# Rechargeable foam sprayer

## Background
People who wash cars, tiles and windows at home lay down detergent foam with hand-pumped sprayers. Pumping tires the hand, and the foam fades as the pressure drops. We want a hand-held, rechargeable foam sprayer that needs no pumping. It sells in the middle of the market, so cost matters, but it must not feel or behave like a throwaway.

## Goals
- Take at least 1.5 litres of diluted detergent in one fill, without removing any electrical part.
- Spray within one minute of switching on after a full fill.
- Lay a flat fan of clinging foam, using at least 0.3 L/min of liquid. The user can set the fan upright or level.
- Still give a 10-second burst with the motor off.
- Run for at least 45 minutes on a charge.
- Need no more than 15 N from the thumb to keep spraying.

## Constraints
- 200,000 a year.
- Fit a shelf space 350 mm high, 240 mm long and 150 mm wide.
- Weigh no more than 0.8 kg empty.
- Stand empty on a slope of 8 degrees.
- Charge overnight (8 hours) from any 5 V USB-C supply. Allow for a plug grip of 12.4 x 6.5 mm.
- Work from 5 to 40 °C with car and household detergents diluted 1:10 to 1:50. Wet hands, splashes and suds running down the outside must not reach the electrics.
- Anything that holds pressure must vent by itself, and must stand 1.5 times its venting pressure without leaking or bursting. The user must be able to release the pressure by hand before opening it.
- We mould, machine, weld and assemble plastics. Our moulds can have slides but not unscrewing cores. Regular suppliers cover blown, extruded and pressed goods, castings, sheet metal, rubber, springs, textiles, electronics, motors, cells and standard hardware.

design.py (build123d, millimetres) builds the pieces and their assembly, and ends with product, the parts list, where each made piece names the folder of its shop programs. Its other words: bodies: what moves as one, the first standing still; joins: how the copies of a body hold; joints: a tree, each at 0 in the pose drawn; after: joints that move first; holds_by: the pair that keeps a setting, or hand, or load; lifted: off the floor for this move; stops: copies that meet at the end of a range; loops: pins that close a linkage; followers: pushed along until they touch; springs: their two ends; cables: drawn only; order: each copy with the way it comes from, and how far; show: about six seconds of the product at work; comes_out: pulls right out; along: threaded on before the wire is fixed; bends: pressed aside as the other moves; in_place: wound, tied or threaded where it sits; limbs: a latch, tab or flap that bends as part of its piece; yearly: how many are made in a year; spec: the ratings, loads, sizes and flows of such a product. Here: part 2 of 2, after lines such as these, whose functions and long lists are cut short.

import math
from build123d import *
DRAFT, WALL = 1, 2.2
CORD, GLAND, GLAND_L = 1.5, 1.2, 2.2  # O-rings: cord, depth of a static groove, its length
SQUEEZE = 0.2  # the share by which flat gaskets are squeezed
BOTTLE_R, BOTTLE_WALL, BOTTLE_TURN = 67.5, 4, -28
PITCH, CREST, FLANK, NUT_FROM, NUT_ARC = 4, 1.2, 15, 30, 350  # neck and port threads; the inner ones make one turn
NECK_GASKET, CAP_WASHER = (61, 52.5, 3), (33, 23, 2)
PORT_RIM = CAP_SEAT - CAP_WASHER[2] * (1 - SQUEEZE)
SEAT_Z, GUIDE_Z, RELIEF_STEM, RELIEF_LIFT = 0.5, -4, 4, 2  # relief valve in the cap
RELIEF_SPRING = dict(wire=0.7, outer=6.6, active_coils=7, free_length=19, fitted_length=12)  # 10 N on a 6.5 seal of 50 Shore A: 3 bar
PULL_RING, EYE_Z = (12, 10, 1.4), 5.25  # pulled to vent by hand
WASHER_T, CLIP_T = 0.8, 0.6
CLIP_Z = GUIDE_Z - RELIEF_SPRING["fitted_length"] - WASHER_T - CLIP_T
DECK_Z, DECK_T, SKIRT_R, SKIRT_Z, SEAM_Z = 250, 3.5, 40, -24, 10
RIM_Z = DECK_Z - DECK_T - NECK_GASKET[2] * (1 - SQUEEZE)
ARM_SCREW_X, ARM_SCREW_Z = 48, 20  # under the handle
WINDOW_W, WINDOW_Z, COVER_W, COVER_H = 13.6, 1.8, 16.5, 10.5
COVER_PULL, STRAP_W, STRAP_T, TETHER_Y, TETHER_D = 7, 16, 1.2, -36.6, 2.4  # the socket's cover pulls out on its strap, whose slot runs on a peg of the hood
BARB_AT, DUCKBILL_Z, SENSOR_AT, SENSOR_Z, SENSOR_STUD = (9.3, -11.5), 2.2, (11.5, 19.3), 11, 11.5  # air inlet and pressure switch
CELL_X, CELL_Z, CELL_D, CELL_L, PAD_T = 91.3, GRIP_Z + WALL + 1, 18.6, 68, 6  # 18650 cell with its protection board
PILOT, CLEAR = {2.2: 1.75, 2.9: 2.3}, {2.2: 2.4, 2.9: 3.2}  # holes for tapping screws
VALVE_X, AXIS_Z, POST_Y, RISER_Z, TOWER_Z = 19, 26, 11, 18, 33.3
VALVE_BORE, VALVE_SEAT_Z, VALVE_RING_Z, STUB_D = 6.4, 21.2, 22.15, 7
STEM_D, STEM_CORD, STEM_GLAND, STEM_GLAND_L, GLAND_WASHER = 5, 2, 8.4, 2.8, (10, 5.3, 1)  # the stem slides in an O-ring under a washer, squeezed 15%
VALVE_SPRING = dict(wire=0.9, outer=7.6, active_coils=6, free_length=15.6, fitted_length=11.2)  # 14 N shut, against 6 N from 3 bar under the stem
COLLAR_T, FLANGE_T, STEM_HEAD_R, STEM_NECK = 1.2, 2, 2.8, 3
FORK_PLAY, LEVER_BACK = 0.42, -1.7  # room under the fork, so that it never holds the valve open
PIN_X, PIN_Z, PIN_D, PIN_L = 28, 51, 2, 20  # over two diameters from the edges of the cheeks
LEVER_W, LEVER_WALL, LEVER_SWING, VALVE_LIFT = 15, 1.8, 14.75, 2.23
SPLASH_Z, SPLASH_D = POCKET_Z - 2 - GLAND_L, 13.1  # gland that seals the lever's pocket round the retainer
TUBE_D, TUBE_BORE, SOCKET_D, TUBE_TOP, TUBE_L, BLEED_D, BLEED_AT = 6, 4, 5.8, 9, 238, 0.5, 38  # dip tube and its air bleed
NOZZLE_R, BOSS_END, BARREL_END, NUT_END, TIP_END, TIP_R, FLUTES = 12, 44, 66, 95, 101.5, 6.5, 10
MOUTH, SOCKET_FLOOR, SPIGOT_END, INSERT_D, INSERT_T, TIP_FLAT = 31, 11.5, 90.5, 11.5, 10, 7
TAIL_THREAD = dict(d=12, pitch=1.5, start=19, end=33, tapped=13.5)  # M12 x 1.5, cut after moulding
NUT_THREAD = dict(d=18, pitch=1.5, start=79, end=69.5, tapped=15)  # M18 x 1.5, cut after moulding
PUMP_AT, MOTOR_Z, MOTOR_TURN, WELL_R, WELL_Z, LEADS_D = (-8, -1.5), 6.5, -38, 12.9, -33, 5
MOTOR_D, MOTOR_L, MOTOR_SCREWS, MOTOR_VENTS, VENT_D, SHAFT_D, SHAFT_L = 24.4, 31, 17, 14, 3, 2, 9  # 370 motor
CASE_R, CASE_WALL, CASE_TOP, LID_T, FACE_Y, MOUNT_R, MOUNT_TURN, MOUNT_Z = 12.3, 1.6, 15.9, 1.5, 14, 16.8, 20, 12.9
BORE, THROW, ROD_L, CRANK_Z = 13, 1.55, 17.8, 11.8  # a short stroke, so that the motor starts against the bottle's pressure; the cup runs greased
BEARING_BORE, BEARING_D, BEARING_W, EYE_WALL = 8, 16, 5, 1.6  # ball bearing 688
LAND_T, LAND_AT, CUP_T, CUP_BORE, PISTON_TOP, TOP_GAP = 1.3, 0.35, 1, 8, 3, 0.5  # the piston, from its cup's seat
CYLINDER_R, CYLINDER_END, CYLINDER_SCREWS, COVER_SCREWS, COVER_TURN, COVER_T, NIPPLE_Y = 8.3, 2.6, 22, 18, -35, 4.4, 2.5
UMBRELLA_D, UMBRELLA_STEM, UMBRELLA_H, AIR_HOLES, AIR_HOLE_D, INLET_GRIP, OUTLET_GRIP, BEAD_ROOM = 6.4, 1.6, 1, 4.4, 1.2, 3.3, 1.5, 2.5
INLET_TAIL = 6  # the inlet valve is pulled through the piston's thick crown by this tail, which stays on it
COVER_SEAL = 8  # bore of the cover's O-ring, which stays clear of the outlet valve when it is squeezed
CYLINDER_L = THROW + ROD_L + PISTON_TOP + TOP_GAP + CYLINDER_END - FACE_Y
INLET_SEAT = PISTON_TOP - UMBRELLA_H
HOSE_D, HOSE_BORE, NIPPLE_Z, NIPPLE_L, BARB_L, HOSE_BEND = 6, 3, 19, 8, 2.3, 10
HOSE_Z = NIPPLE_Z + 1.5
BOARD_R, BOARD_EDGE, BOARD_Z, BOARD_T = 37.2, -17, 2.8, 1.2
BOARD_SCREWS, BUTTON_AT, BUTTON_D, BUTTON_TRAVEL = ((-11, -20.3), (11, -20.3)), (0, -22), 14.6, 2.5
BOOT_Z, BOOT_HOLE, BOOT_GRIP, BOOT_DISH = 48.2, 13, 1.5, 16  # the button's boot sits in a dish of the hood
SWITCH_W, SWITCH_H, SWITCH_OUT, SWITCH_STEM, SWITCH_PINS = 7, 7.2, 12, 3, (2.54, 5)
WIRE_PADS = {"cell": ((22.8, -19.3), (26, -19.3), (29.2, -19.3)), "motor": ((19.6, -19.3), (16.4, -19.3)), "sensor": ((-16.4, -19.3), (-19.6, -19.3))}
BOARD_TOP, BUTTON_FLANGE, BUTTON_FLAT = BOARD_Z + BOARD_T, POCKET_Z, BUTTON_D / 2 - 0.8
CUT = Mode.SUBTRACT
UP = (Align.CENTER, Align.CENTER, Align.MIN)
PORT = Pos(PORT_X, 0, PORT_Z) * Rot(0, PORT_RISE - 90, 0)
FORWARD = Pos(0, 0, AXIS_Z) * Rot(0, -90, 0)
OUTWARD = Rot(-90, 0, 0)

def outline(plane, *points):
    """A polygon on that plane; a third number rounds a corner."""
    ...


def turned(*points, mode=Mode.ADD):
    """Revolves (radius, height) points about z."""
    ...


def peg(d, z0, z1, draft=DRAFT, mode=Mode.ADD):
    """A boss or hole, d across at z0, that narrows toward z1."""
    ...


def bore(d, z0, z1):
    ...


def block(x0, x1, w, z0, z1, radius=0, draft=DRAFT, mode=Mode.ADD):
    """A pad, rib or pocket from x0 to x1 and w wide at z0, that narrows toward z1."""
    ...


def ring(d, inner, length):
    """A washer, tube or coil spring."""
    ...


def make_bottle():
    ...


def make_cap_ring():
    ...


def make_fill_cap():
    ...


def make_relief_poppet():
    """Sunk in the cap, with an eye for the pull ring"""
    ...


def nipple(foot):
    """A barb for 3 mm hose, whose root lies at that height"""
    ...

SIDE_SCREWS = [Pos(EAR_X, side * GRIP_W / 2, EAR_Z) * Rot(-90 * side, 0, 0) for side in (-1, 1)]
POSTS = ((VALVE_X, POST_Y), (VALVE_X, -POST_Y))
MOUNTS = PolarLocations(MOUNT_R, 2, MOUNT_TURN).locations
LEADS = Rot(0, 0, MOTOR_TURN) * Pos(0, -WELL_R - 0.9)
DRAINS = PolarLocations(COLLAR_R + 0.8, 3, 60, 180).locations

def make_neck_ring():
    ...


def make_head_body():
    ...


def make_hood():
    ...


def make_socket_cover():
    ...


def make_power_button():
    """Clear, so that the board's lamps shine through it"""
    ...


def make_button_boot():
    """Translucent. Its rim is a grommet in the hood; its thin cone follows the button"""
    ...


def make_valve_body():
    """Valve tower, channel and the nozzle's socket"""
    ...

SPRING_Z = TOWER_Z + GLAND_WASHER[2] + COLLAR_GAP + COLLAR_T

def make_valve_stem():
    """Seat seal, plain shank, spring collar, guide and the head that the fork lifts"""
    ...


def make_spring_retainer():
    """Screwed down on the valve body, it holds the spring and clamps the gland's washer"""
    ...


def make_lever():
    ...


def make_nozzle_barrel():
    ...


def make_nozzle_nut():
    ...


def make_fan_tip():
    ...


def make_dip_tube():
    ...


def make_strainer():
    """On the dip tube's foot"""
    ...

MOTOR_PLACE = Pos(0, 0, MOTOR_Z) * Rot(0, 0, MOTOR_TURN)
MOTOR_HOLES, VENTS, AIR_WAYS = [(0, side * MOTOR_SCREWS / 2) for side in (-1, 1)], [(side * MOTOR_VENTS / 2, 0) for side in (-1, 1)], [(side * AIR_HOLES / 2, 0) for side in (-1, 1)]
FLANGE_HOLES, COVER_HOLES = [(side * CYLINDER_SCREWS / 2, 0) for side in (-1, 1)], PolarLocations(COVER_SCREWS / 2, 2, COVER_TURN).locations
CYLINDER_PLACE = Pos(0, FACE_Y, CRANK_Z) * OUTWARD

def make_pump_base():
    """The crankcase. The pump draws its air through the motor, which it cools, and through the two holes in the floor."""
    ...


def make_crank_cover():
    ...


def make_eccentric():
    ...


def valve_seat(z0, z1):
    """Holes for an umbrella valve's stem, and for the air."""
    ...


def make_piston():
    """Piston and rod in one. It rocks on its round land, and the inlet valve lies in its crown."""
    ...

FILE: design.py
def make_cup_retainer():
    """Clamps the cup's flange on the piston; its shoulder sets the squeeze"""
    foot, room = CUP_T * (1 - SQUEEZE), UMBRELLA_D / 2 + 0.3
    with BuildPart() as retainer:
        turned((CUP_BORE / 2, foot), (5.2, foot), (5.3, PISTON_TOP), (room, PISTON_TOP), (room, INLET_SEAT), (CUP_BORE / 2, INLET_SEAT))
    return retainer.part

def make_piston_cup():
    """Its lip is drawn free, 0.35 into the bore, so that it stays on the wall as the piston rocks."""
    r, lip = BORE / 2, PISTON_TOP - 0.4
    with BuildPart() as cup:
        turned((CUP_BORE / 2 - 0.1, 0), (r - 0.35, 0), (r - 0.2, CUP_T), (r + 0.35, lip), (r - 0.5, lip), (r - 1.05, CUP_T), (CUP_BORE / 2 - 0.1, CUP_T))
    return cup.part


def make_umbrella(grip, tail=0):
    """A one-way valve, seated on z = 0. Its wetted stem is pushed through a wall of that thickness, or pulled through by a tail."""
    r, stem = UMBRELLA_D / 2, UMBRELLA_STEM / 2 + 0.05
    with BuildPart() as valve:
        turned((0, -grip - 0.9), (stem - 0.2, -grip - 0.9), (stem + 0.35, -grip - 0.3), (stem + 0.35, -grip), (stem, -grip), (stem, 0), (r, 0), (r, 0.5), (1.2, UMBRELLA_H - 0.1), (0, UMBRELLA_H - 0.1))
        if tail:
            peg(2 * (stem - 0.2), -grip - 0.9, -grip - tail)
    return valve.part


def make_inlet_valve():
    return make_umbrella(INLET_GRIP, INLET_TAIL)


def make_outlet_valve():
    return make_umbrella(OUTLET_GRIP)


def make_cylinder(stock=0):
    """With stock on its end and in its bore, the casting."""
    floor, end = CYLINDER_L - CYLINDER_END, CYLINDER_L + stock
    with BuildPart() as cylinder:
        peg(2 * CYLINDER_R, 0, end, 1.5)
        block(-CYLINDER_SCREWS / 2 - 2.6, CYLINDER_SCREWS / 2 + 2.6, 5.2, 0, FLANGE_T, 2.5, 1.5)
        with Locations(*COVER_HOLES):
            peg(5.4, 0, end, 1.5)
            block(-4, 0, 4, 0, end, draft=1.5)
        with Locations(*FLANGE_HOLES):
            peg(CLEAR[2.2] + 0.3, 0, FLANGE_T, 3, CUT)
        turned((0, 0), (BORE / 2 + 0.5, 0), (BORE / 2 - 0.2, 1.2), (BORE / 2 - 0.6, floor - 0.3, 0.8), (0, floor - 0.3), mode=CUT)
        if not stock:
            bore(BORE, 0, floor)
            bore(BEAD_ROOM, floor, CYLINDER_L - OUTLET_GRIP)
            valve_seat(floor, CYLINDER_L)
            with Locations(*COVER_HOLES):
                bore(PILOT[2.2] + 0.1, end - 5.5, end)
    return cylinder.part


def make_pump_cover():
    """The room over the outlet valve, with its O-ring and the hose's barb."""
    upright = Pos(0, CRANK_Z, NIPPLE_Y) * Rot(90, 0, 0)
    with BuildPart() as cover:
        for z in (0, COVER_T):
            peg(12.8, NIPPLE_Y, z)
        with Locations(Rot(0, 0, COVER_TURN)):
            block(-COVER_SCREWS / 2 - 2.4, COVER_SCREWS / 2 + 2.4, 4.8, NIPPLE_Y, 0, 2.3)
        with Locations(*COVER_HOLES):
            bore(CLEAR[2.2], 0, COVER_T)
        add(upright * nipple(CRANK_Z + 5))
        bore(COVER_SEAL + 2 * CORD, 0, GLAND)
        bore(UMBRELLA_D + 0.6, 0, COVER_T - 1.2)
        with Locations(upright):
            peg(1.5, NIPPLE_Z + NIPPLE_L, CRANK_Z + 2, 0.6, CUT)
    return cover.part


def make_board():
    with BuildPart() as board:
        peg(2 * BOARD_R, 0, BOARD_T, 0)
        split(bisect_by=Plane.XZ.offset(-BOARD_EDGE))
        with Locations(*BOARD_SCREWS):
            bore(CLEAR[2.2], 0, BOARD_T)
        with Locations(BUTTON_AT), GridLocations(*SWITCH_PINS, 3, 2):
            bore(0.9, 0, BOARD_T)
    return board.part


def make_neck_gasket():
    return ring(*NECK_GASKET)


def make_cap_washer():
    return ring(*CAP_WASHER)


def make_foam_insert():
    return ring(INSERT_D, 0, INSERT_T)


def make_cell_pad():
    return ring(CELL_D - 2, 0, PAD_T)


def make_spring(sizes):
    return ring(sizes["outer"], sizes["outer"] - 2 * sizes["wire"], sizes["fitted_length"])


# Bought parts

def make_o_ring(inner, cord=CORD):
    with BuildPart() as seal:
        Torus((inner + cord) / 2, cord / 2)
    return seal.part


def make_screw(d, length, head, high, point):
    """Pan head with a cross recess; with no height, countersunk."""
    with BuildPart() as screw:
        crown_ = ((d / 2, 0), (head / 2, 0), (head / 2, 0.55 * high), (head / 3, high)) if high else ((d / 2, (d - head) / 2 - 0.15), (head / 2, -0.15), (head / 2, 0))
        turned((0, -length), (d / 2 - point / 2, -length), (d / 2, point - length), *crown_, (0, high))
        with PolarLocations(0, 2, 0, 180):
            block(-head / 4, head / 4, d / 5, high, high - d / 3, draft=0, mode=CUT)
    return screw.part


def make_tapping_screw(d, length):
    return make_screw(d, length, 1.9 * d, 0.83 * d, 0.8 * d)


def make_pin(d, length):
    with BuildPart() as pin:
        peg(d, 0, length, 0)
        chamfer(pin.edges().filter_by(GeomType.CIRCLE), d / 10)
    return pin.part


def make_e_clip():
    with BuildPart() as clip:
        add(ring(7, 3.2, CLIP_T))
        block(0, 4, 2.7, 0, CLIP_T, draft=0, mode=CUT)
    return clip.part


MOTOR_TABS = [(x, -9, -MOTOR_L - 3) for x in (-4, 4)]


def make_motor():
    with BuildPart() as motor:
        turned((0, -MOTOR_L - 2), (3.2, -MOTOR_L - 2), (3.2, -MOTOR_L), (MOTOR_D / 2, -MOTOR_L), (MOTOR_D / 2, 0, 0.8), (3.2, 0), (3.2, 1.5), (0, 1.5))
        bore(SHAFT_D + 0.04, -6, 2)
        with Locations(*MOTOR_HOLES):
            bore(3, -4, 0)
        with Locations(*VENTS):  # the air's way from the end cap past brushes and armature
            bore(VENT_D, -MOTOR_L, 0)
        with Locations(*MOTOR_TABS):
            Box(2, 0.4, 3, align=UP)
    return motor.part


def make_motor_shaft():
    with BuildPart() as shaft:
        peg(SHAFT_D, -5.9, SHAFT_L, 0)
        with Locations((0, -1.5)):
            block(-2, 2, 2, 2.5, SHAFT_L, draft=0, mode=CUT)
    return shaft.part


def make_cell():
    with BuildPart() as cell:
        turned((0, 0), (CELL_D / 2, 0, 0.8), (CELL_D / 2, CELL_L, 0.8), (0, CELL_L))
    return cell.part


SENSOR_TABS = [(x, 0, 22) for x in (-3, 3)]


def make_pressure_switch():
    with BuildPart() as switch:
        with BuildSketch():
            RegularPolygon(7, 6)
        extrude(amount=5)
        peg(13, 5, 18, 0)
        peg(5, 0, -SENSOR_STUD, 0)
        bore(1.5, -SENSOR_STUD, 2)
        with Locations(*SENSOR_TABS):
            Box(0.5, 2.8, 4, align=(Align.CENTER, Align.CENTER, Align.MAX))
    return switch.part


def make_switch_body():
    with BuildPart() as body:
        Box(SWITCH_W, SWITCH_W, SWITCH_H, align=UP)
        block(-1.6, 1.6, 3.2, SWITCH_H - 1, SWITCH_H, draft=0, mode=CUT)
        block(-2.1, 2.1, 4.2, SWITCH_H - 1.75 - BUTTON_TRAVEL, SWITCH_H - 0.75, draft=0, mode=CUT)
        with GridLocations(*SWITCH_PINS, 3, 2):
            block(-0.3, 0.3, 0.3, 0, -3, draft=0)
    return body.part


def make_switch_stem():
    with BuildPart() as stem:
        block(-2, 2, 4, SWITCH_H - 1.75, SWITCH_H - 0.75, draft=0)
        block(-SWITCH_STEM / 2, SWITCH_STEM / 2, SWITCH_STEM, SWITCH_H - 1, SWITCH_OUT, draft=0)
    return stem.part


def make_duckbill():
    with BuildPart() as valve:
        peg(6.3, 0, -4.5, 0)
        peg(5, -4.5, -10, 0)
        extrude(outline(Plane.XZ, (-4, 0), (-4, -4.5), (-2.5, -5.5), (-0.6, -10), (0.6, -10), (2.5, -5.5), (4, -4.5), (4, 0)), 4, both=True, mode=Mode.INTERSECT)
        turned((0, 0), (1.7, 0), (1.7, -5.5), (0, -9), mode=CUT)
        block(-0.05, 0.05, 3, -6, -10, draft=0, mode=CUT)
    return valve.part


HOSE_ENDS = ((PUMP_AT[0], PUMP_AT[1] + FACE_Y + CYLINDER_L + NIPPLE_Y), BARB_AT)


def make_air_hose():
    (a, b), rise = (Vector(*p, HOSE_Z) for p in HOSE_ENDS), Vector(0, 0, NIPPLE_L + HOSE_BEND)
    with BuildPart() as hose:
        with BuildLine():
            FilletPolyline(a, a + rise, b + rise, b, radius=HOSE_BEND)
        with BuildSketch(Plane(a)):
            Circle(HOSE_D / 2)
            Circle(HOSE_BORE / 2, mode=CUT)
        sweep()
    return hose.part


def make_hose_clip():
    with BuildPart() as clip:
        add(ring(HOSE_D + 0.9, HOSE_D - 0.2, 3.5))
        with PolarLocations(0, 2, 160, 80):
            block(HOSE_D / 2 + 0.1, HOSE_D / 2 + 2.5, 0.5, 0, 3.5, draft=0)
    return clip.part


HEAD, BOTTLE = Pos(0, 0, DECK_Z), Rot(0, 0, BOTTLE_TURN)
CAP, PUMP, VALVE, NOZZLE = BOTTLE * PORT, HEAD * Pos(PUMP_AT), HEAD * Pos(VALVE_X, 0), HEAD * FORWARD
MOTOR, SWITCH, SENSOR = PUMP * MOTOR_PLACE, HEAD * Pos(*BUTTON_AT, BOARD_TOP), HEAD * Pos(*SENSOR_AT, SENSOR_Z)
CRANK, CYLINDER = PUMP * Pos(0, THROW, CRANK_Z), PUMP * CYLINDER_PLACE
PISTON, OUTLET = CRANK * Pos(0, ROD_L) * OUTWARD, CYLINDER * Pos(0, 0, CYLINDER_L)

if __name__ == "__main__":
    assembly = Compound(children=[
        BOTTLE * make_bottle(),  # Bottle-1

        CAP * make_fill_cap(),  # Fill cap-1
        CAP * make_cap_ring(),  # Cap ring-1
        CAP * Pos(0, 0, PORT_RIM - SQUEEZE * CAP_WASHER[2] / 2) * make_cap_washer(),  # Cap washer-1
        CAP * make_relief_poppet(),  # Relief poppet-1
        CAP * Pos(-sum(PULL_RING[:2]) / 4, 0, EYE_Z - PULL_RING[2] / 2) * ring(*PULL_RING),  # Pull ring-1
        CAP * Pos(0, 0, SEAT_Z + GLAND / 2) * make_o_ring(5),  # Port O-ring-1
        CAP * Pos(0, 0, CLIP_Z + CLIP_T + WASHER_T) * make_spring(RELIEF_SPRING),  # Relief spring-1
        CAP * Pos(0, 0, CLIP_Z + CLIP_T) * ring(9, 4.3, WASHER_T),  # Washer-1
        CAP * Pos(0, 0, CLIP_Z) * make_e_clip(),  # E-clip-1
        HEAD * make_head_body(),  # Head body-1
        BOTTLE * make_neck_ring(),  # Neck ring-1
        Pos(0, 0, RIM_Z - SQUEEZE * NECK_GASKET[2] / 2) * make_neck_gasket(),  # Neck gasket-1
        HEAD * make_hood(),  # Hood-1
        *[HEAD * at * make_screw(2.9, 9.5, 5.5, 0, 2.3) for at in SIDE_SCREWS],  # Hood screw
        HEAD * Pos(ARM_SCREW_X, 0, ARM_SCREW_Z) * Rot(180, 0, 0) * make_tapping_screw(2.9, 9.5),  # Handle screw-1
        HEAD * make_socket_cover(),  # Socket cover-1
        HEAD * Pos(BUTTON_AT) * make_power_button(),  # Power button-1
        HEAD * Pos(*BUTTON_AT, BOOT_Z) * make_button_boot(),  # Button boot-1
        VALVE * make_valve_body(),  # Valve body-1
        VALVE * Pos(0, 0, RISER_Z - GLAND_L / 2) * make_o_ring(STUB_D),  # Riser O-ring-1
        VALVE * make_valve_stem(),  # Valve stem-1
        VALVE * Pos(0, 0, VALVE_RING_Z) * make_o_ring(2.5),  # Seat O-ring-1
        VALVE * Pos(0, 0, TOWER_Z - 1.6) * make_o_ring(STEM_D, STEM_CORD),  # Stem O-ring-1
        VALVE * Pos(0, 0, TOWER_Z) * ring(*GLAND_WASHER),  # Gland washer-1
        VALVE * Pos(0, 0, SPRING_Z) * make_spring(VALVE_SPRING),  # Valve spring-1
        VALVE * Pos(0, 0, TOWER_Z) * make_spring_retainer(),  # Spring retainer-1
        VALVE * Pos(0, 0, SPLASH_Z + 1.4) * make_o_ring(10),  # Hood O-ring-1
        *[HEAD * Pos(*at, TOWER_Z + FLANGE_T) * make_tapping_screw(2.9, 16) for at in POSTS],  # Valve screw
        HEAD * Pos(PIN_X, 0, PIN_Z) * make_lever(),  # Thumb lever-1
        HEAD * Pos(PIN_X, -PIN_L / 2, PIN_Z) * Rot(-90, 0, 0) * make_pin(PIN_D, PIN_L),  # Lever pin-1
        VALVE * Pos(0, 0, TUBE_TOP - TUBE_L) * make_dip_tube(),  # Dip tube-1
        VALVE * Pos(0, 0, TUBE_TOP - TUBE_L) * make_strainer(),  # Strainer-1
        NOZZLE * make_nozzle_barrel(),  # Nozzle barrel-1
        NOZZLE * Pos(0, 0, SOCKET_FLOOR + CORD) * make_o_ring(6),  # Barrel O-ring-1
        *[NOZZLE * Pos(0, 0, SPIGOT_END - 4 - k * INSERT_T) * make_foam_insert() for k in (2, 1)],  # Foam insert
        NOZZLE * make_fan_tip(),  # Fan tip-1
        NOZZLE * Pos(0, 0, SPIGOT_END - GLAND_L / 2) * make_o_ring(10),  # Tip O-ring-1
        NOZZLE * make_nozzle_nut(),  # Nozzle nut-1
        MOTOR * make_motor(),  # Motor-1
        PUMP * Pos(0, 0, MOTOR_Z) * make_motor_shaft(),  # Motor shaft-1
        *[MOTOR * Pos(*at, WALL) * make_screw(3, 5, 5.5, 0, 0.4) for at in MOTOR_HOLES],  # Motor screw
        PUMP * make_pump_base(),  # Pump base-1
        PUMP * Pos(0, 0, CRANK_Z) * make_eccentric(),  # Eccentric-1
        CRANK * Pos(0, 0, -BEARING_W / 2) * ring(10.6, BEARING_BORE, BEARING_W),  # Bearing inner ring-1
        CRANK * Pos(0, 0, -BEARING_W / 2) * ring(BEARING_D, 11, BEARING_W),  # Bearing outer ring-1
        CRANK * make_piston(),  # Piston-1
        PISTON * make_piston_cup(),  # Piston cup-1
        PISTON * make_cup_retainer(),  # Cup retainer-1
        PISTON * Pos(0, 0, INLET_SEAT) * make_inlet_valve(),  # Inlet valve-1
        CYLINDER * make_cylinder(),  # Cylinder-1
        OUTLET * make_outlet_valve(),  # Outlet valve-1
        OUTLET * Pos(0, 0, GLAND / 2) * make_o_ring(COVER_SEAL),  # Cover O-ring-1
        OUTLET * make_pump_cover(),  # Pump cover-1
        *[CYLINDER * Pos(*at, FLANGE_T) * make_tapping_screw(2.2, 6.5) for at in FLANGE_HOLES],  # Stack screw
        *[OUTLET * at * Pos(0, 0, NIPPLE_Y) * make_tapping_screw(2.2, 6.5) for at in COVER_HOLES],  # Stack screw
        PUMP * make_crank_cover(),  # Crank cover-1
        *[PUMP * at * Pos(0, 0, CASE_TOP + LID_T) * make_tapping_screw(2.2, 13) for at in MOUNTS],  # Pump screw
        HEAD * make_air_hose(),  # Air hose-1
        *[HEAD * Pos(*at, HOSE_Z + 0.3) * Rot(0, 0, turn) * make_hose_clip() for at, turn in zip(HOSE_ENDS, (90, 0))],  # Hose clip
        HEAD * Pos(*BARB_AT, DUCKBILL_Z) * make_duckbill(),  # Duckbill-1
        SENSOR * make_pressure_switch(),  # Pressure switch-1
        SENSOR * Pos(0, 0, -GLAND / 2) * make_o_ring(5),  # Port O-ring-2
        HEAD * Pos(0, 0, BOARD_Z) * make_board(),  # Board-1
        *[HEAD * Pos(*at, BOARD_TOP) * make_tapping_screw(2.2, 6.5) for at in BOARD_SCREWS],  # Board screw
        SWITCH * make_switch_body(),  # Power switch-1
        SWITCH * make_switch_stem(),  # Power switch stem-1
        HEAD * Pos(CELL_X, 0, CELL_Z) * make_cell(),  # Cell-1
        HEAD * Pos(CELL_X, 0, CELL_Z + CELL_L) * make_cell_pad(),  # Cell pad-1
    ])


def at(place, *point):
    return [round(v, 3) for v in (place * Pos(*point)).position]


def made(name, material, finish, **more):
    return {name: {"folder": name.lower().replace(" ", "_"), "material": material, "finish": finish, **more}}


def bought(name, what, material, finish, **more):
    return {name: {"bought": what, "material": material, "finish": finish, **more}}


def threads(male, d, pitch, *spans):
    return {"threads": [{"male": male, "d": d, "pitch": pitch, "from": list(a), "to": list(b)} for a, b in spans]}


def put(names, way=None, travel=None, **more):
    return {"put": names.split(", "), **({"from": list(way), "travel": travel} if way else {}), **more}


def lead(finish, *stations):
    return {"d": 1.2, "finish": finish + " plastic", "through": [["head", at(HEAD, *point), list(way)] for point, way in stations]}


BLACK, ORANGE, WHITE, RUBBER = "#141416 plastic", "#f4690c plastic", "white plastic", "black rubber"
POM, NYLON, EPDM, STAINLESS = "acetal (POM)", "PA6-GF30", "rubber EPDM", "stainless steel 304"
TOP, BOTTOM, FRONT, REAR, NEAR, FAR = (0, 0, 1), (0, 0, -1), (-1, 0, 0), (1, 0, 0), (0, -1, 0), (0, 1, 0)
OUT = tuple(CAP.z_axis.direction)
IN = tuple(-v for v in OUT)
MOTOR_NAME, SWITCH_NAME = "brushed DC motor 370, 3.7 V, 8.5 W, 8000 rpm under load, stall torque 35 mN m or more, vented, with thermal cut-out, D shaft", "PCB latching push switch 7 x 7, self-locking"

product = {
    "name": "Rechargeable foam sprayer, 2 litres",
    "yearly": 200000,
    "pieces": {
        **made("Bottle", "HDPE", "#8d9092 plastic"), **made("Fill cap", "PP", ORANGE), **made("Cap ring", "PP", ORANGE), **made("Relief poppet", POM, ORANGE),
        **made("Cap washer", EPDM, RUBBER), **made("Neck gasket", EPDM, RUBBER),
        **made("Relief spring", STAINLESS, "steel"), **made("Valve spring", STAINLESS, "steel"),
        **made("Head body", "PP", BLACK), **made("Neck ring", "PP", BLACK), **made("Hood", "PP", BLACK), **made("Socket cover", "silicone", ORANGE),
        **made("Power button", "PC", "clear"), **made("Button boot", "silicone", "#3a3c40 rubber"),
        **made("Valve body", "PP", WHITE, **threads(False, 12, 1.5, ((-VALVE_X - MOUTH, 0, AXIS_Z), (TAIL_THREAD["tapped"] - VALVE_X - MOUTH, 0, AXIS_Z)))),
        **made("Valve stem", POM, WHITE), **made("Spring retainer", POM, BLACK), **made("Thumb lever", "PP", ORANGE),
        **made("Dip tube", "LDPE", WHITE), **made("Strainer", "PP", WHITE),
        **made("Foam insert", "felt", "white felt"),  # coarse, open polyester fibre that the foam passes through, drawn solid
        **made("Nozzle barrel", "PP", BLACK, threads=[threads(True, t["d"], t["pitch"], ((0, 0, t["start"]), (0, 0, t["end"])))["threads"][0] for t in (TAIL_THREAD, NUT_THREAD)]),
        **made("Nozzle nut", "PP", BLACK, **threads(False, 18, 1.5, ((0, 0, NUT_THREAD["end"]), (0, 0, BARREL_END + NUT_THREAD["tapped"])))),
        **made("Fan tip", POM, "#f7940c plastic"),
        **made("Pump base", NYLON, BLACK), **made("Crank cover", NYLON, BLACK), **made("Eccentric", POM, WHITE), **made("Piston", NYLON, WHITE), **made("Piston cup", "rubber FKM", RUBBER), **made("Cup retainer", NYLON, WHITE),
        **made("Cylinder", "aluminium A380", "aluminium"), **made("Inlet valve", "silicone", "red rubber"), **made("Outlet valve", "silicone", "blue rubber"), **made("Pump cover", NYLON, BLACK),
        **made("Board", "FR4", "green"), **made("Cell pad", "foam", "black foam"),
        **{name + " O-ring": {"bought": f"ORING {d}x{STEM_CORD if name == 'Stem' else CORD}", "material": EPDM}
           for name, d in (("Port", 5), ("Riser", STUB_D), ("Cover", COVER_SEAL), ("Seat", 2.5), ("Stem", STEM_D), ("Barrel", 6), ("Tip", 10), ("Hood", 10))},
        **{name + " screw": {"bought": "TAPPING " + size, "material": STAINLESS} for name, size in (("Handle", "2.9x9.5"), ("Valve", "2.9x16"), ("Stack", "2.2x6.5"), ("Pump", "2.2x13"), ("Board", "2.2x6.5"))},
        **bought("Hood screw", "countersunk tapping screw ST2.9 x 9.5, stainless, black", STAINLESS, "blackened steel", grams=0.4, **threads(True, 2.9, -1.1, ((0, 0, -1.5), (0, 0, -9.5)))),
        **bought("Motor screw", "countersunk screw ISO 7046 M3 x 5 with locking patch", STAINLESS, "steel", grams=0.4, **threads(True, 3, 0.5, ((0, 0, -1.7), (0, 0, -5)))),
        **bought("Washer", "ISO7089 M4", STAINLESS, "steel"), **bought("Gland washer", "ISO7089 M5", STAINLESS, "steel"), **bought("E-clip", "DIN6799 3.2", STAINLESS, "steel"),
        **bought("Lever pin", "half-length grooved pin ISO 8745 2 x 20, stainless, black", STAINLESS, "blackened steel", grams=0.5),  # its ridges, 2.15 across, bite in the far cheek and aren't drawn
        **bought("Pull ring", "split ring 12, inside 10, wire 1 x 0.7", STAINLESS, "steel", grams=0.4),
        **bought("Bearing inner ring", "BEARING 688", "steel", "steel"), **bought("Bearing outer ring", "BEARING 688", "steel", "steel"),
        **bought("Motor", MOTOR_NAME, "steel", "zinc steel", grams=52, **threads(False, 3, 0.5, *[((0, y, 0), (0, y, -4)) for y in (-MOTOR_SCREWS / 2, MOTOR_SCREWS / 2)])),
        **bought("Motor shaft", MOTOR_NAME, "steel", "steel", grams=0.4),
        **bought("Cell", "18650 lithium-ion cell 3.7 V 2600 mAh with protection board that trips at 10 A, NTC thermistor and three leads", "steel", "blue plastic", grams=48),
        **bought("Pressure switch", "miniature pressure switch M5, normally closed, opens at 2.5 bar, closes at 2 bar", "brass", "brass", grams=9, **threads(True, 5, -0.8, ((0, 0, -1.5), (0, 0, -SENSOR_STUD)))),
        **bought("Power switch", SWITCH_NAME, "pa66", "black plastic", grams=0.6), **bought("Power switch stem", SWITCH_NAME, "pom", WHITE, grams=0.1),
        **bought("Duckbill", "duckbill check valve 6.3, EPDM", EPDM, RUBBER, grams=0.2),
        **bought("Air hose", "braided silicone air hose 3 x 6 for 6 bar, 70 long", "silicone", "white rubber", grams=1.7, tube=HOSE_D),
        **bought("Hose clip", "spring band hose clip 6", "stainless spring steel 301", "steel", grams=0.3, flexible=True),
    },
    "bodies": {
        "head": ["Head body-1"],
        "bottle": ["Bottle-1"],
        "cap": ["Fill cap-1", "Cap ring-1", "Cap washer-1", "Relief spring-1"],
        "poppet": ["Relief poppet-1", "Pull ring-1", "Port O-ring-1", "Washer-1", "E-clip-1"],
        "lever": ["Thumb lever-1"],
        "stem": ["Valve stem-1", "Seat O-ring-1"],
        "button": ["Power button-1", "Power switch stem-1"],
        "cover": ["Socket cover-1"],
        "crank": ["Motor shaft-1", "Eccentric-1", "Bearing inner ring-1"],
        "piston": ["Piston-1", "Bearing outer ring-1", "Piston cup-1", "Cup retainer-1", "Inlet valve-1"],
    },
    "joins": [  # the hose is stretched over barbs, the duckbill sits behind a bead, and the bottle's floor keeps dip tube and strainer on
        ["Lever pin-1", "Hood-1", "press"], ["Dip tube-1", "Head body-1", "press"], ["Strainer-1", "Dip tube-1", "press"], ["Duckbill-1", "Head body-1", "press"],
        ["Eccentric-1", "Motor shaft-1", "press"], ["Bearing inner ring-1", "Eccentric-1", "press"], ["Bearing outer ring-1", "Piston-1", "press"],
        ["Inlet valve-1", "Piston-1", "snap"], ["Outlet valve-1", "Cylinder-1", "snap"], ["Button boot-1", "Hood-1", "snap"],
        ["Power button-1", "Power switch stem-1", "press"], ["Power switch-1", "Board-1", "solder"],
        ["Air hose-1", "Pump cover-1", "press"], ["Air hose-1", "Head body-1", "press"], ["Hose clip-1", "Air hose-1", "clamp"], ["Hose clip-2", "Air hose-1", "clamp"],
        ["E-clip-1", "Relief poppet-1", "snap"], ["Pull ring-1", "Relief poppet-1", "linked"], ["Cell pad-1", "Cell-1", "glue"],
        ["Neck ring-1", "Head body-1", "weld"], ["Cap ring-1", "Fill cap-1", "weld"],  # spin-welded in their tapers; the neck ring stops at a set angle
        ["Cup retainer-1", "Piston-1", "weld"],
    ],
    "joints": [
        {"name": "lever", "type": "hinge", "on": "head", "moves": "lever", "at": at(HEAD, PIN_X, 0, PIN_Z), "axis": FAR, "range": [LEVER_BACK, LEVER_SWING], "holds_by": "hand"},
        {"name": "valve", "type": "slide", "on": "head", "moves": "stem", "at": at(VALVE, 0, 0, TOWER_Z), "axis": TOP, "range": [0, VALVE_LIFT]},
        {"name": "power", "type": "slide", "on": "head", "moves": "button", "at": at(SWITCH, 0, 0, SWITCH_OUT), "axis": BOTTOM, "range": [0, BUTTON_TRAVEL]},
        # The cover sticks in its window by its squeeze; pulled out, it stays on its strap and is bent up out of the plug's way
        {"name": "cover", "type": "slide", "on": "head", "moves": "cover", "at": at(HEAD, 0, -SKIRT_R, (WINDOW_Z + SEAM_Z) / 2), "axis": NEAR, "range": [0, COVER_PULL], "holds_by": ["Socket cover-1", "Head body-1"]},
        {"name": "motor", "type": "hinge", "on": "head", "moves": "crank", "at": at(MOTOR, 0, 0, 0), "axis": TOP},
        {"name": "big end", "type": "hinge", "on": "crank", "moves": "piston", "at": at(CRANK, 0, 0, 0), "axis": TOP},
        # In use the bottle stands, and the head is screwed off it
        {"name": "neck", "type": "screw", "on": "head", "moves": "bottle", "at": [0, 0, RIM_Z], "axis": BOTTOM, "pitch": PITCH, "range": [0, 720], "comes_out": True, "lifted": True},
        {"name": "fill", "type": "screw", "on": "bottle", "moves": "cap", "at": at(CAP, 0, 0, 0), "axis": OUT, "pitch": PITCH, "range": [0, 1080], "comes_out": True},
        {"name": "relief", "type": "slide", "on": "cap", "moves": "poppet", "at": at(CAP, 0, 0, 0), "axis": OUT, "range": [0, RELIEF_LIFT]},
    ],
    "loops": [{"between": ["head", "piston"], "type": "slot", "at": at(PISTON, 0, 0, -LAND_AT), "axis": TOP, "along": FAR}],  # the piston's round land in the bore
    "limbs": [{"name": "strap", "of": "Socket cover-1", "box": [[-9, -42, 0], [9, COVER_PULL - 41.5, 12]], "at": at(HEAD, 0, COVER_PULL - 41.5, SEAM_Z), "axis": FRONT, "range": [0, 90],
               "after": {"cover": COVER_PULL}}],
    "bends": [["Piston cup-1", "Cylinder-1"]],
    "followers": [{"joint": "valve", "between": ["Valve stem-1", "Thumb lever-1"], "toward": -1}],
    "stops": [
        {"joint": "lever", "at": LEVER_BACK, "between": ["Thumb lever-1", "Spring retainer-1"]}, {"joint": "lever", "at": LEVER_SWING, "between": ["Thumb lever-1", "Hood-1"]},
        {"joint": "cover", "at": COVER_PULL, "between": ["Socket cover-1", "Hood-1"]},
        # The shut poppet rests on its O-ring, which carries the spring; its shoulder only limits the squeeze
        {"joint": "relief", "at": 0, "between": ["Relief poppet-1", "Fill cap-1"]}, {"joint": "relief", "at": RELIEF_LIFT, "between": ["Washer-1", "Fill cap-1"]},
    ],
    "springs": [
        {"copy": "Valve spring-1", "from": ["stem", at(VALVE, 0, 0, SPRING_Z)], "to": ["head", at(VALVE, 0, 0, SPRING_Z + VALVE_SPRING["fitted_length"])]},
        {"copy": "Relief spring-1", "from": ["poppet", at(CAP, 0, 0, GUIDE_Z - RELIEF_SPRING["fitted_length"])], "to": ["cap", at(CAP, 0, 0, GUIDE_Z)]},
    ],

    "cables": [  # 24 AWG leads, soldered through the board
        *[lead(colour, ((CELL_X - 8.7, y, CELL_Z + CELL_L), TOP), ((81.5, y, -22), TOP), ((60, y - 7, 4), FRONT), ((36, y - 8.5, 6), FRONT), ((pad[0] + 1, -15.5, 7.5), NEAR), ((*pad, BOARD_TOP), BOTTOM))
          for colour, y, pad in zip(("red", "white", "black"), (1.3, 0, -1.3), WIRE_PADS["cell"])],
        *[lead(colour, (at(Pos(PUMP_AT) * MOTOR_PLACE, *tab), BOTTOM), *[(at(Pos(PUMP_AT) * LEADS, tab[0] / 5, y, z), TOP) for y, z in ((2.5, WELL_Z + 4), (-0.7, WELL_Z + 10), (-1, MOTOR_Z))],
               ((-7, -17, 10 + tab[0] / 5), REAR), ((9, -17.5, 10 + tab[0] / 5), REAR), ((*pad, BOARD_TOP), BOTTOM))
          for colour, tab, pad in zip(("red", "black"), MOTOR_TABS, WIRE_PADS["motor"])],
        *[lead("yellow", ((SENSOR_AT[0] + x, SENSOR_AT[1], SENSOR_Z + z), TOP), ((-3, 10 - x / 2, 45), FRONT), ((x / 2 - 18, -13, 33), BOTTOM), ((*pad, BOARD_TOP), BOTTOM))
          for (x, y, z), pad in zip(SENSOR_TABS, WIRE_PADS["sensor"][::-1])],
    ],
    "order": [
        put("Head body-1"), put("Neck ring-1", BOTTOM, 45),
        {"group": "crank", "steps": [put("Eccentric-1"), put("Bearing inner ring-1, Bearing outer ring-1", BOTTOM, 8)]},
        {"group": "piston", "steps": [put("Piston-1"), put("Piston cup-1", FAR, 5), put("Cup retainer-1", FAR, 5), put("Inlet valve-1", FAR, 12), put("@crank", BOTTOM, 8)]},
        {"group": "cylinder", "steps": [put("Cylinder-1"), put("Outlet valve-1", FAR, 5)]},
        {"group": "outlet", "steps": [put("Pump cover-1"), put("Cover O-ring-1", NEAR, 4)]},
        {"group": "pump", "steps": [
            put("Pump base-1"), put("Motor-1, Motor shaft-1", BOTTOM, 15), put("Motor screw-1, Motor screw-2", TOP, 15), put("@piston", TOP, 15), put("@cylinder", FAR, 12),
            put("Stack screw-1, Stack screw-2", FAR, 20), put("@outlet", FAR, 5), put("Stack screw-3, Stack screw-4", FAR, 10)]},
        put("Duckbill-1", BOTTOM, 65), put("Port O-ring-2", TOP, 25), put("Pressure switch-1", TOP, 30),
        put("@pump", TOP, 65), put("Crank cover-1", TOP, 20), put("Pump screw-1, Pump screw-2", TOP, 40),
        put("Riser O-ring-1", TOP, 20), put("Valve body-1", TOP, 25),
        {"group": "hose", "steps": [put("Air hose-1"), put("Hose clip-1, Hose clip-2", BOTTOM, 8)]}, put("@hose", TOP, 25),
        {"group": "stem", "steps": [put("Valve stem-1"), put("Gland washer-1", BOTTOM, 16), put("Stem O-ring-1", BOTTOM, 14), put("Seat O-ring-1", BOTTOM, 5)]}, put("@stem", TOP, 25),
        put("Valve spring-1", TOP, 25), put("Spring retainer-1", TOP, 25), put("Valve screw-1, Valve screw-2", TOP, 35), put("Hood O-ring-1", TOP, 16),
        {"group": "board", "steps": [put("Board-1"), put("Power switch-1, Power switch stem-1", TOP, 8)]}, put("@board", TOP, 55), put("Board screw-1, Board screw-2", TOP, 55),
        put("Socket cover-1", TOP, 55), put("Power button-1", TOP, 40), put("Cell-1", TOP, 150), put("Cell pad-1", TOP, 85),
        put("Hood-1", TOP, 115), put("Button boot-1", TOP, 10), put("Hood screw-1", NEAR, 12), put("Hood screw-2", FAR, 12), put("Handle screw-1", BOTTOM, 40),
        put("Thumb lever-1", path=[[9, 0, 0], [0, 0, 15]]), put("Lever pin-1", FAR, 45),
        {"group": "nozzle", "steps": [
            put("Nozzle barrel-1"), put("Barrel O-ring-1", REAR, 6), put("Foam insert-1", FRONT, 28), put("Foam insert-2", FRONT, 18), put("Tip O-ring-1", FRONT, 6), put("Fan tip-1", FRONT, 8), put("Nozzle nut-1", FRONT, 40)]},
        put("@nozzle", FRONT, 35),
        put("Neck gasket-1", BOTTOM, 60), put("Dip tube-1", BOTTOM, 150), put("Strainer-1", BOTTOM, 12),
        put("Bottle-1", path=[[0, 0, -8], [0, 0, -236]], lead=PITCH, at=[0, 0, 0]),
        {"group": "poppet", "steps": [put("Relief poppet-1"), put("Port O-ring-1", IN, 25), {"put": ["Pull ring-1"], "in_place": "threaded"}]},
        {"group": "cap", "steps": [
            put("Fill cap-1"), put("Cap ring-1", IN, 18), put("Cap washer-1", IN, 22), put("@poppet", OUT, 28), put("Relief spring-1", IN, 20), put("Washer-1", IN, 8), put("E-clip-1", tuple(-CAP.x_axis.direction), 8)]},
        put("@cap", path=[[12 * v for v in OUT], [12 * v for v in OUT]], lead=PITCH, at=at(CAP, 0, 0, 0)),
    ],
    "spec": {
        "size": [212, 135, 307], "grams": 705, "volts": 3.7, "watts": 8.5, "run_hours": 1,
        "flows": [  # the water is detergent mixed with air from the dip tube's bleed
            {"of": "water", "bar": 3, "in": at(VALVE, 0, 0, TUBE_TOP - TUBE_L - 2), "out": at(NOZZLE, 0, 0, TIP_END - 3.5), "open": {"lever": LEVER_SWING, "valve": VALVE_LIFT}, "shut": {"lever": 0, "valve": 0}, "bore": 1},
            {"of": "air", "bar": 3, "in": at(CAP, 0, 8, -6), "out": at(CAP, 0, 4.3, SEAT_Z + 0.6), "open": {"relief": RELIEF_LIFT}, "shut": {"relief": 0}},
            {"of": "air", "in": at(HEAD * DRAINS[0], 0, 0, -1), "out": at(PISTON, AIR_HOLES / 2, 0, 0), "bore": 1},
            {"of": "air", "bar": 3, "in": at(OUTLET, 0, 0, 2), "out": at(HEAD, *BARB_AT, 0), "bore": 1},
        ],
        "loads": [{"in": "Bottle-1", "bar": 3}, {"joint": "lever", "newtons": 25}],
        "work": [{"drive": "lever", "by": "finger", "out": "valve", "travel": VALVE_LIFT}],
    },
    "show": [  # the button latches 1.5 in, and a second push lets it out
        {"move": {"power": BUTTON_TRAVEL}, "seconds": 0.4}, {"move": {"power": 1.5}, "light": True, "seconds": 0.3}, {"move": {"motor": 1440}, "seconds": 1.5, "steady": True},
        {"move": {"lever": LEVER_SWING, "motor": 2160}, "seconds": 0.8}, {"move": {"motor": 3600}, "seconds": 1.5, "steady": True}, {"move": {"lever": 0}, "seconds": 0.6},
        {"move": {"power": BUTTON_TRAVEL}, "seconds": 0.2}, {"move": {"power": 0}, "light": False, "seconds": 0.3}, {"move": {"relief": RELIEF_LIFT}, "seconds": 0.4}, {"move": {"relief": 0}, "seconds": 0.4},
    ],
}
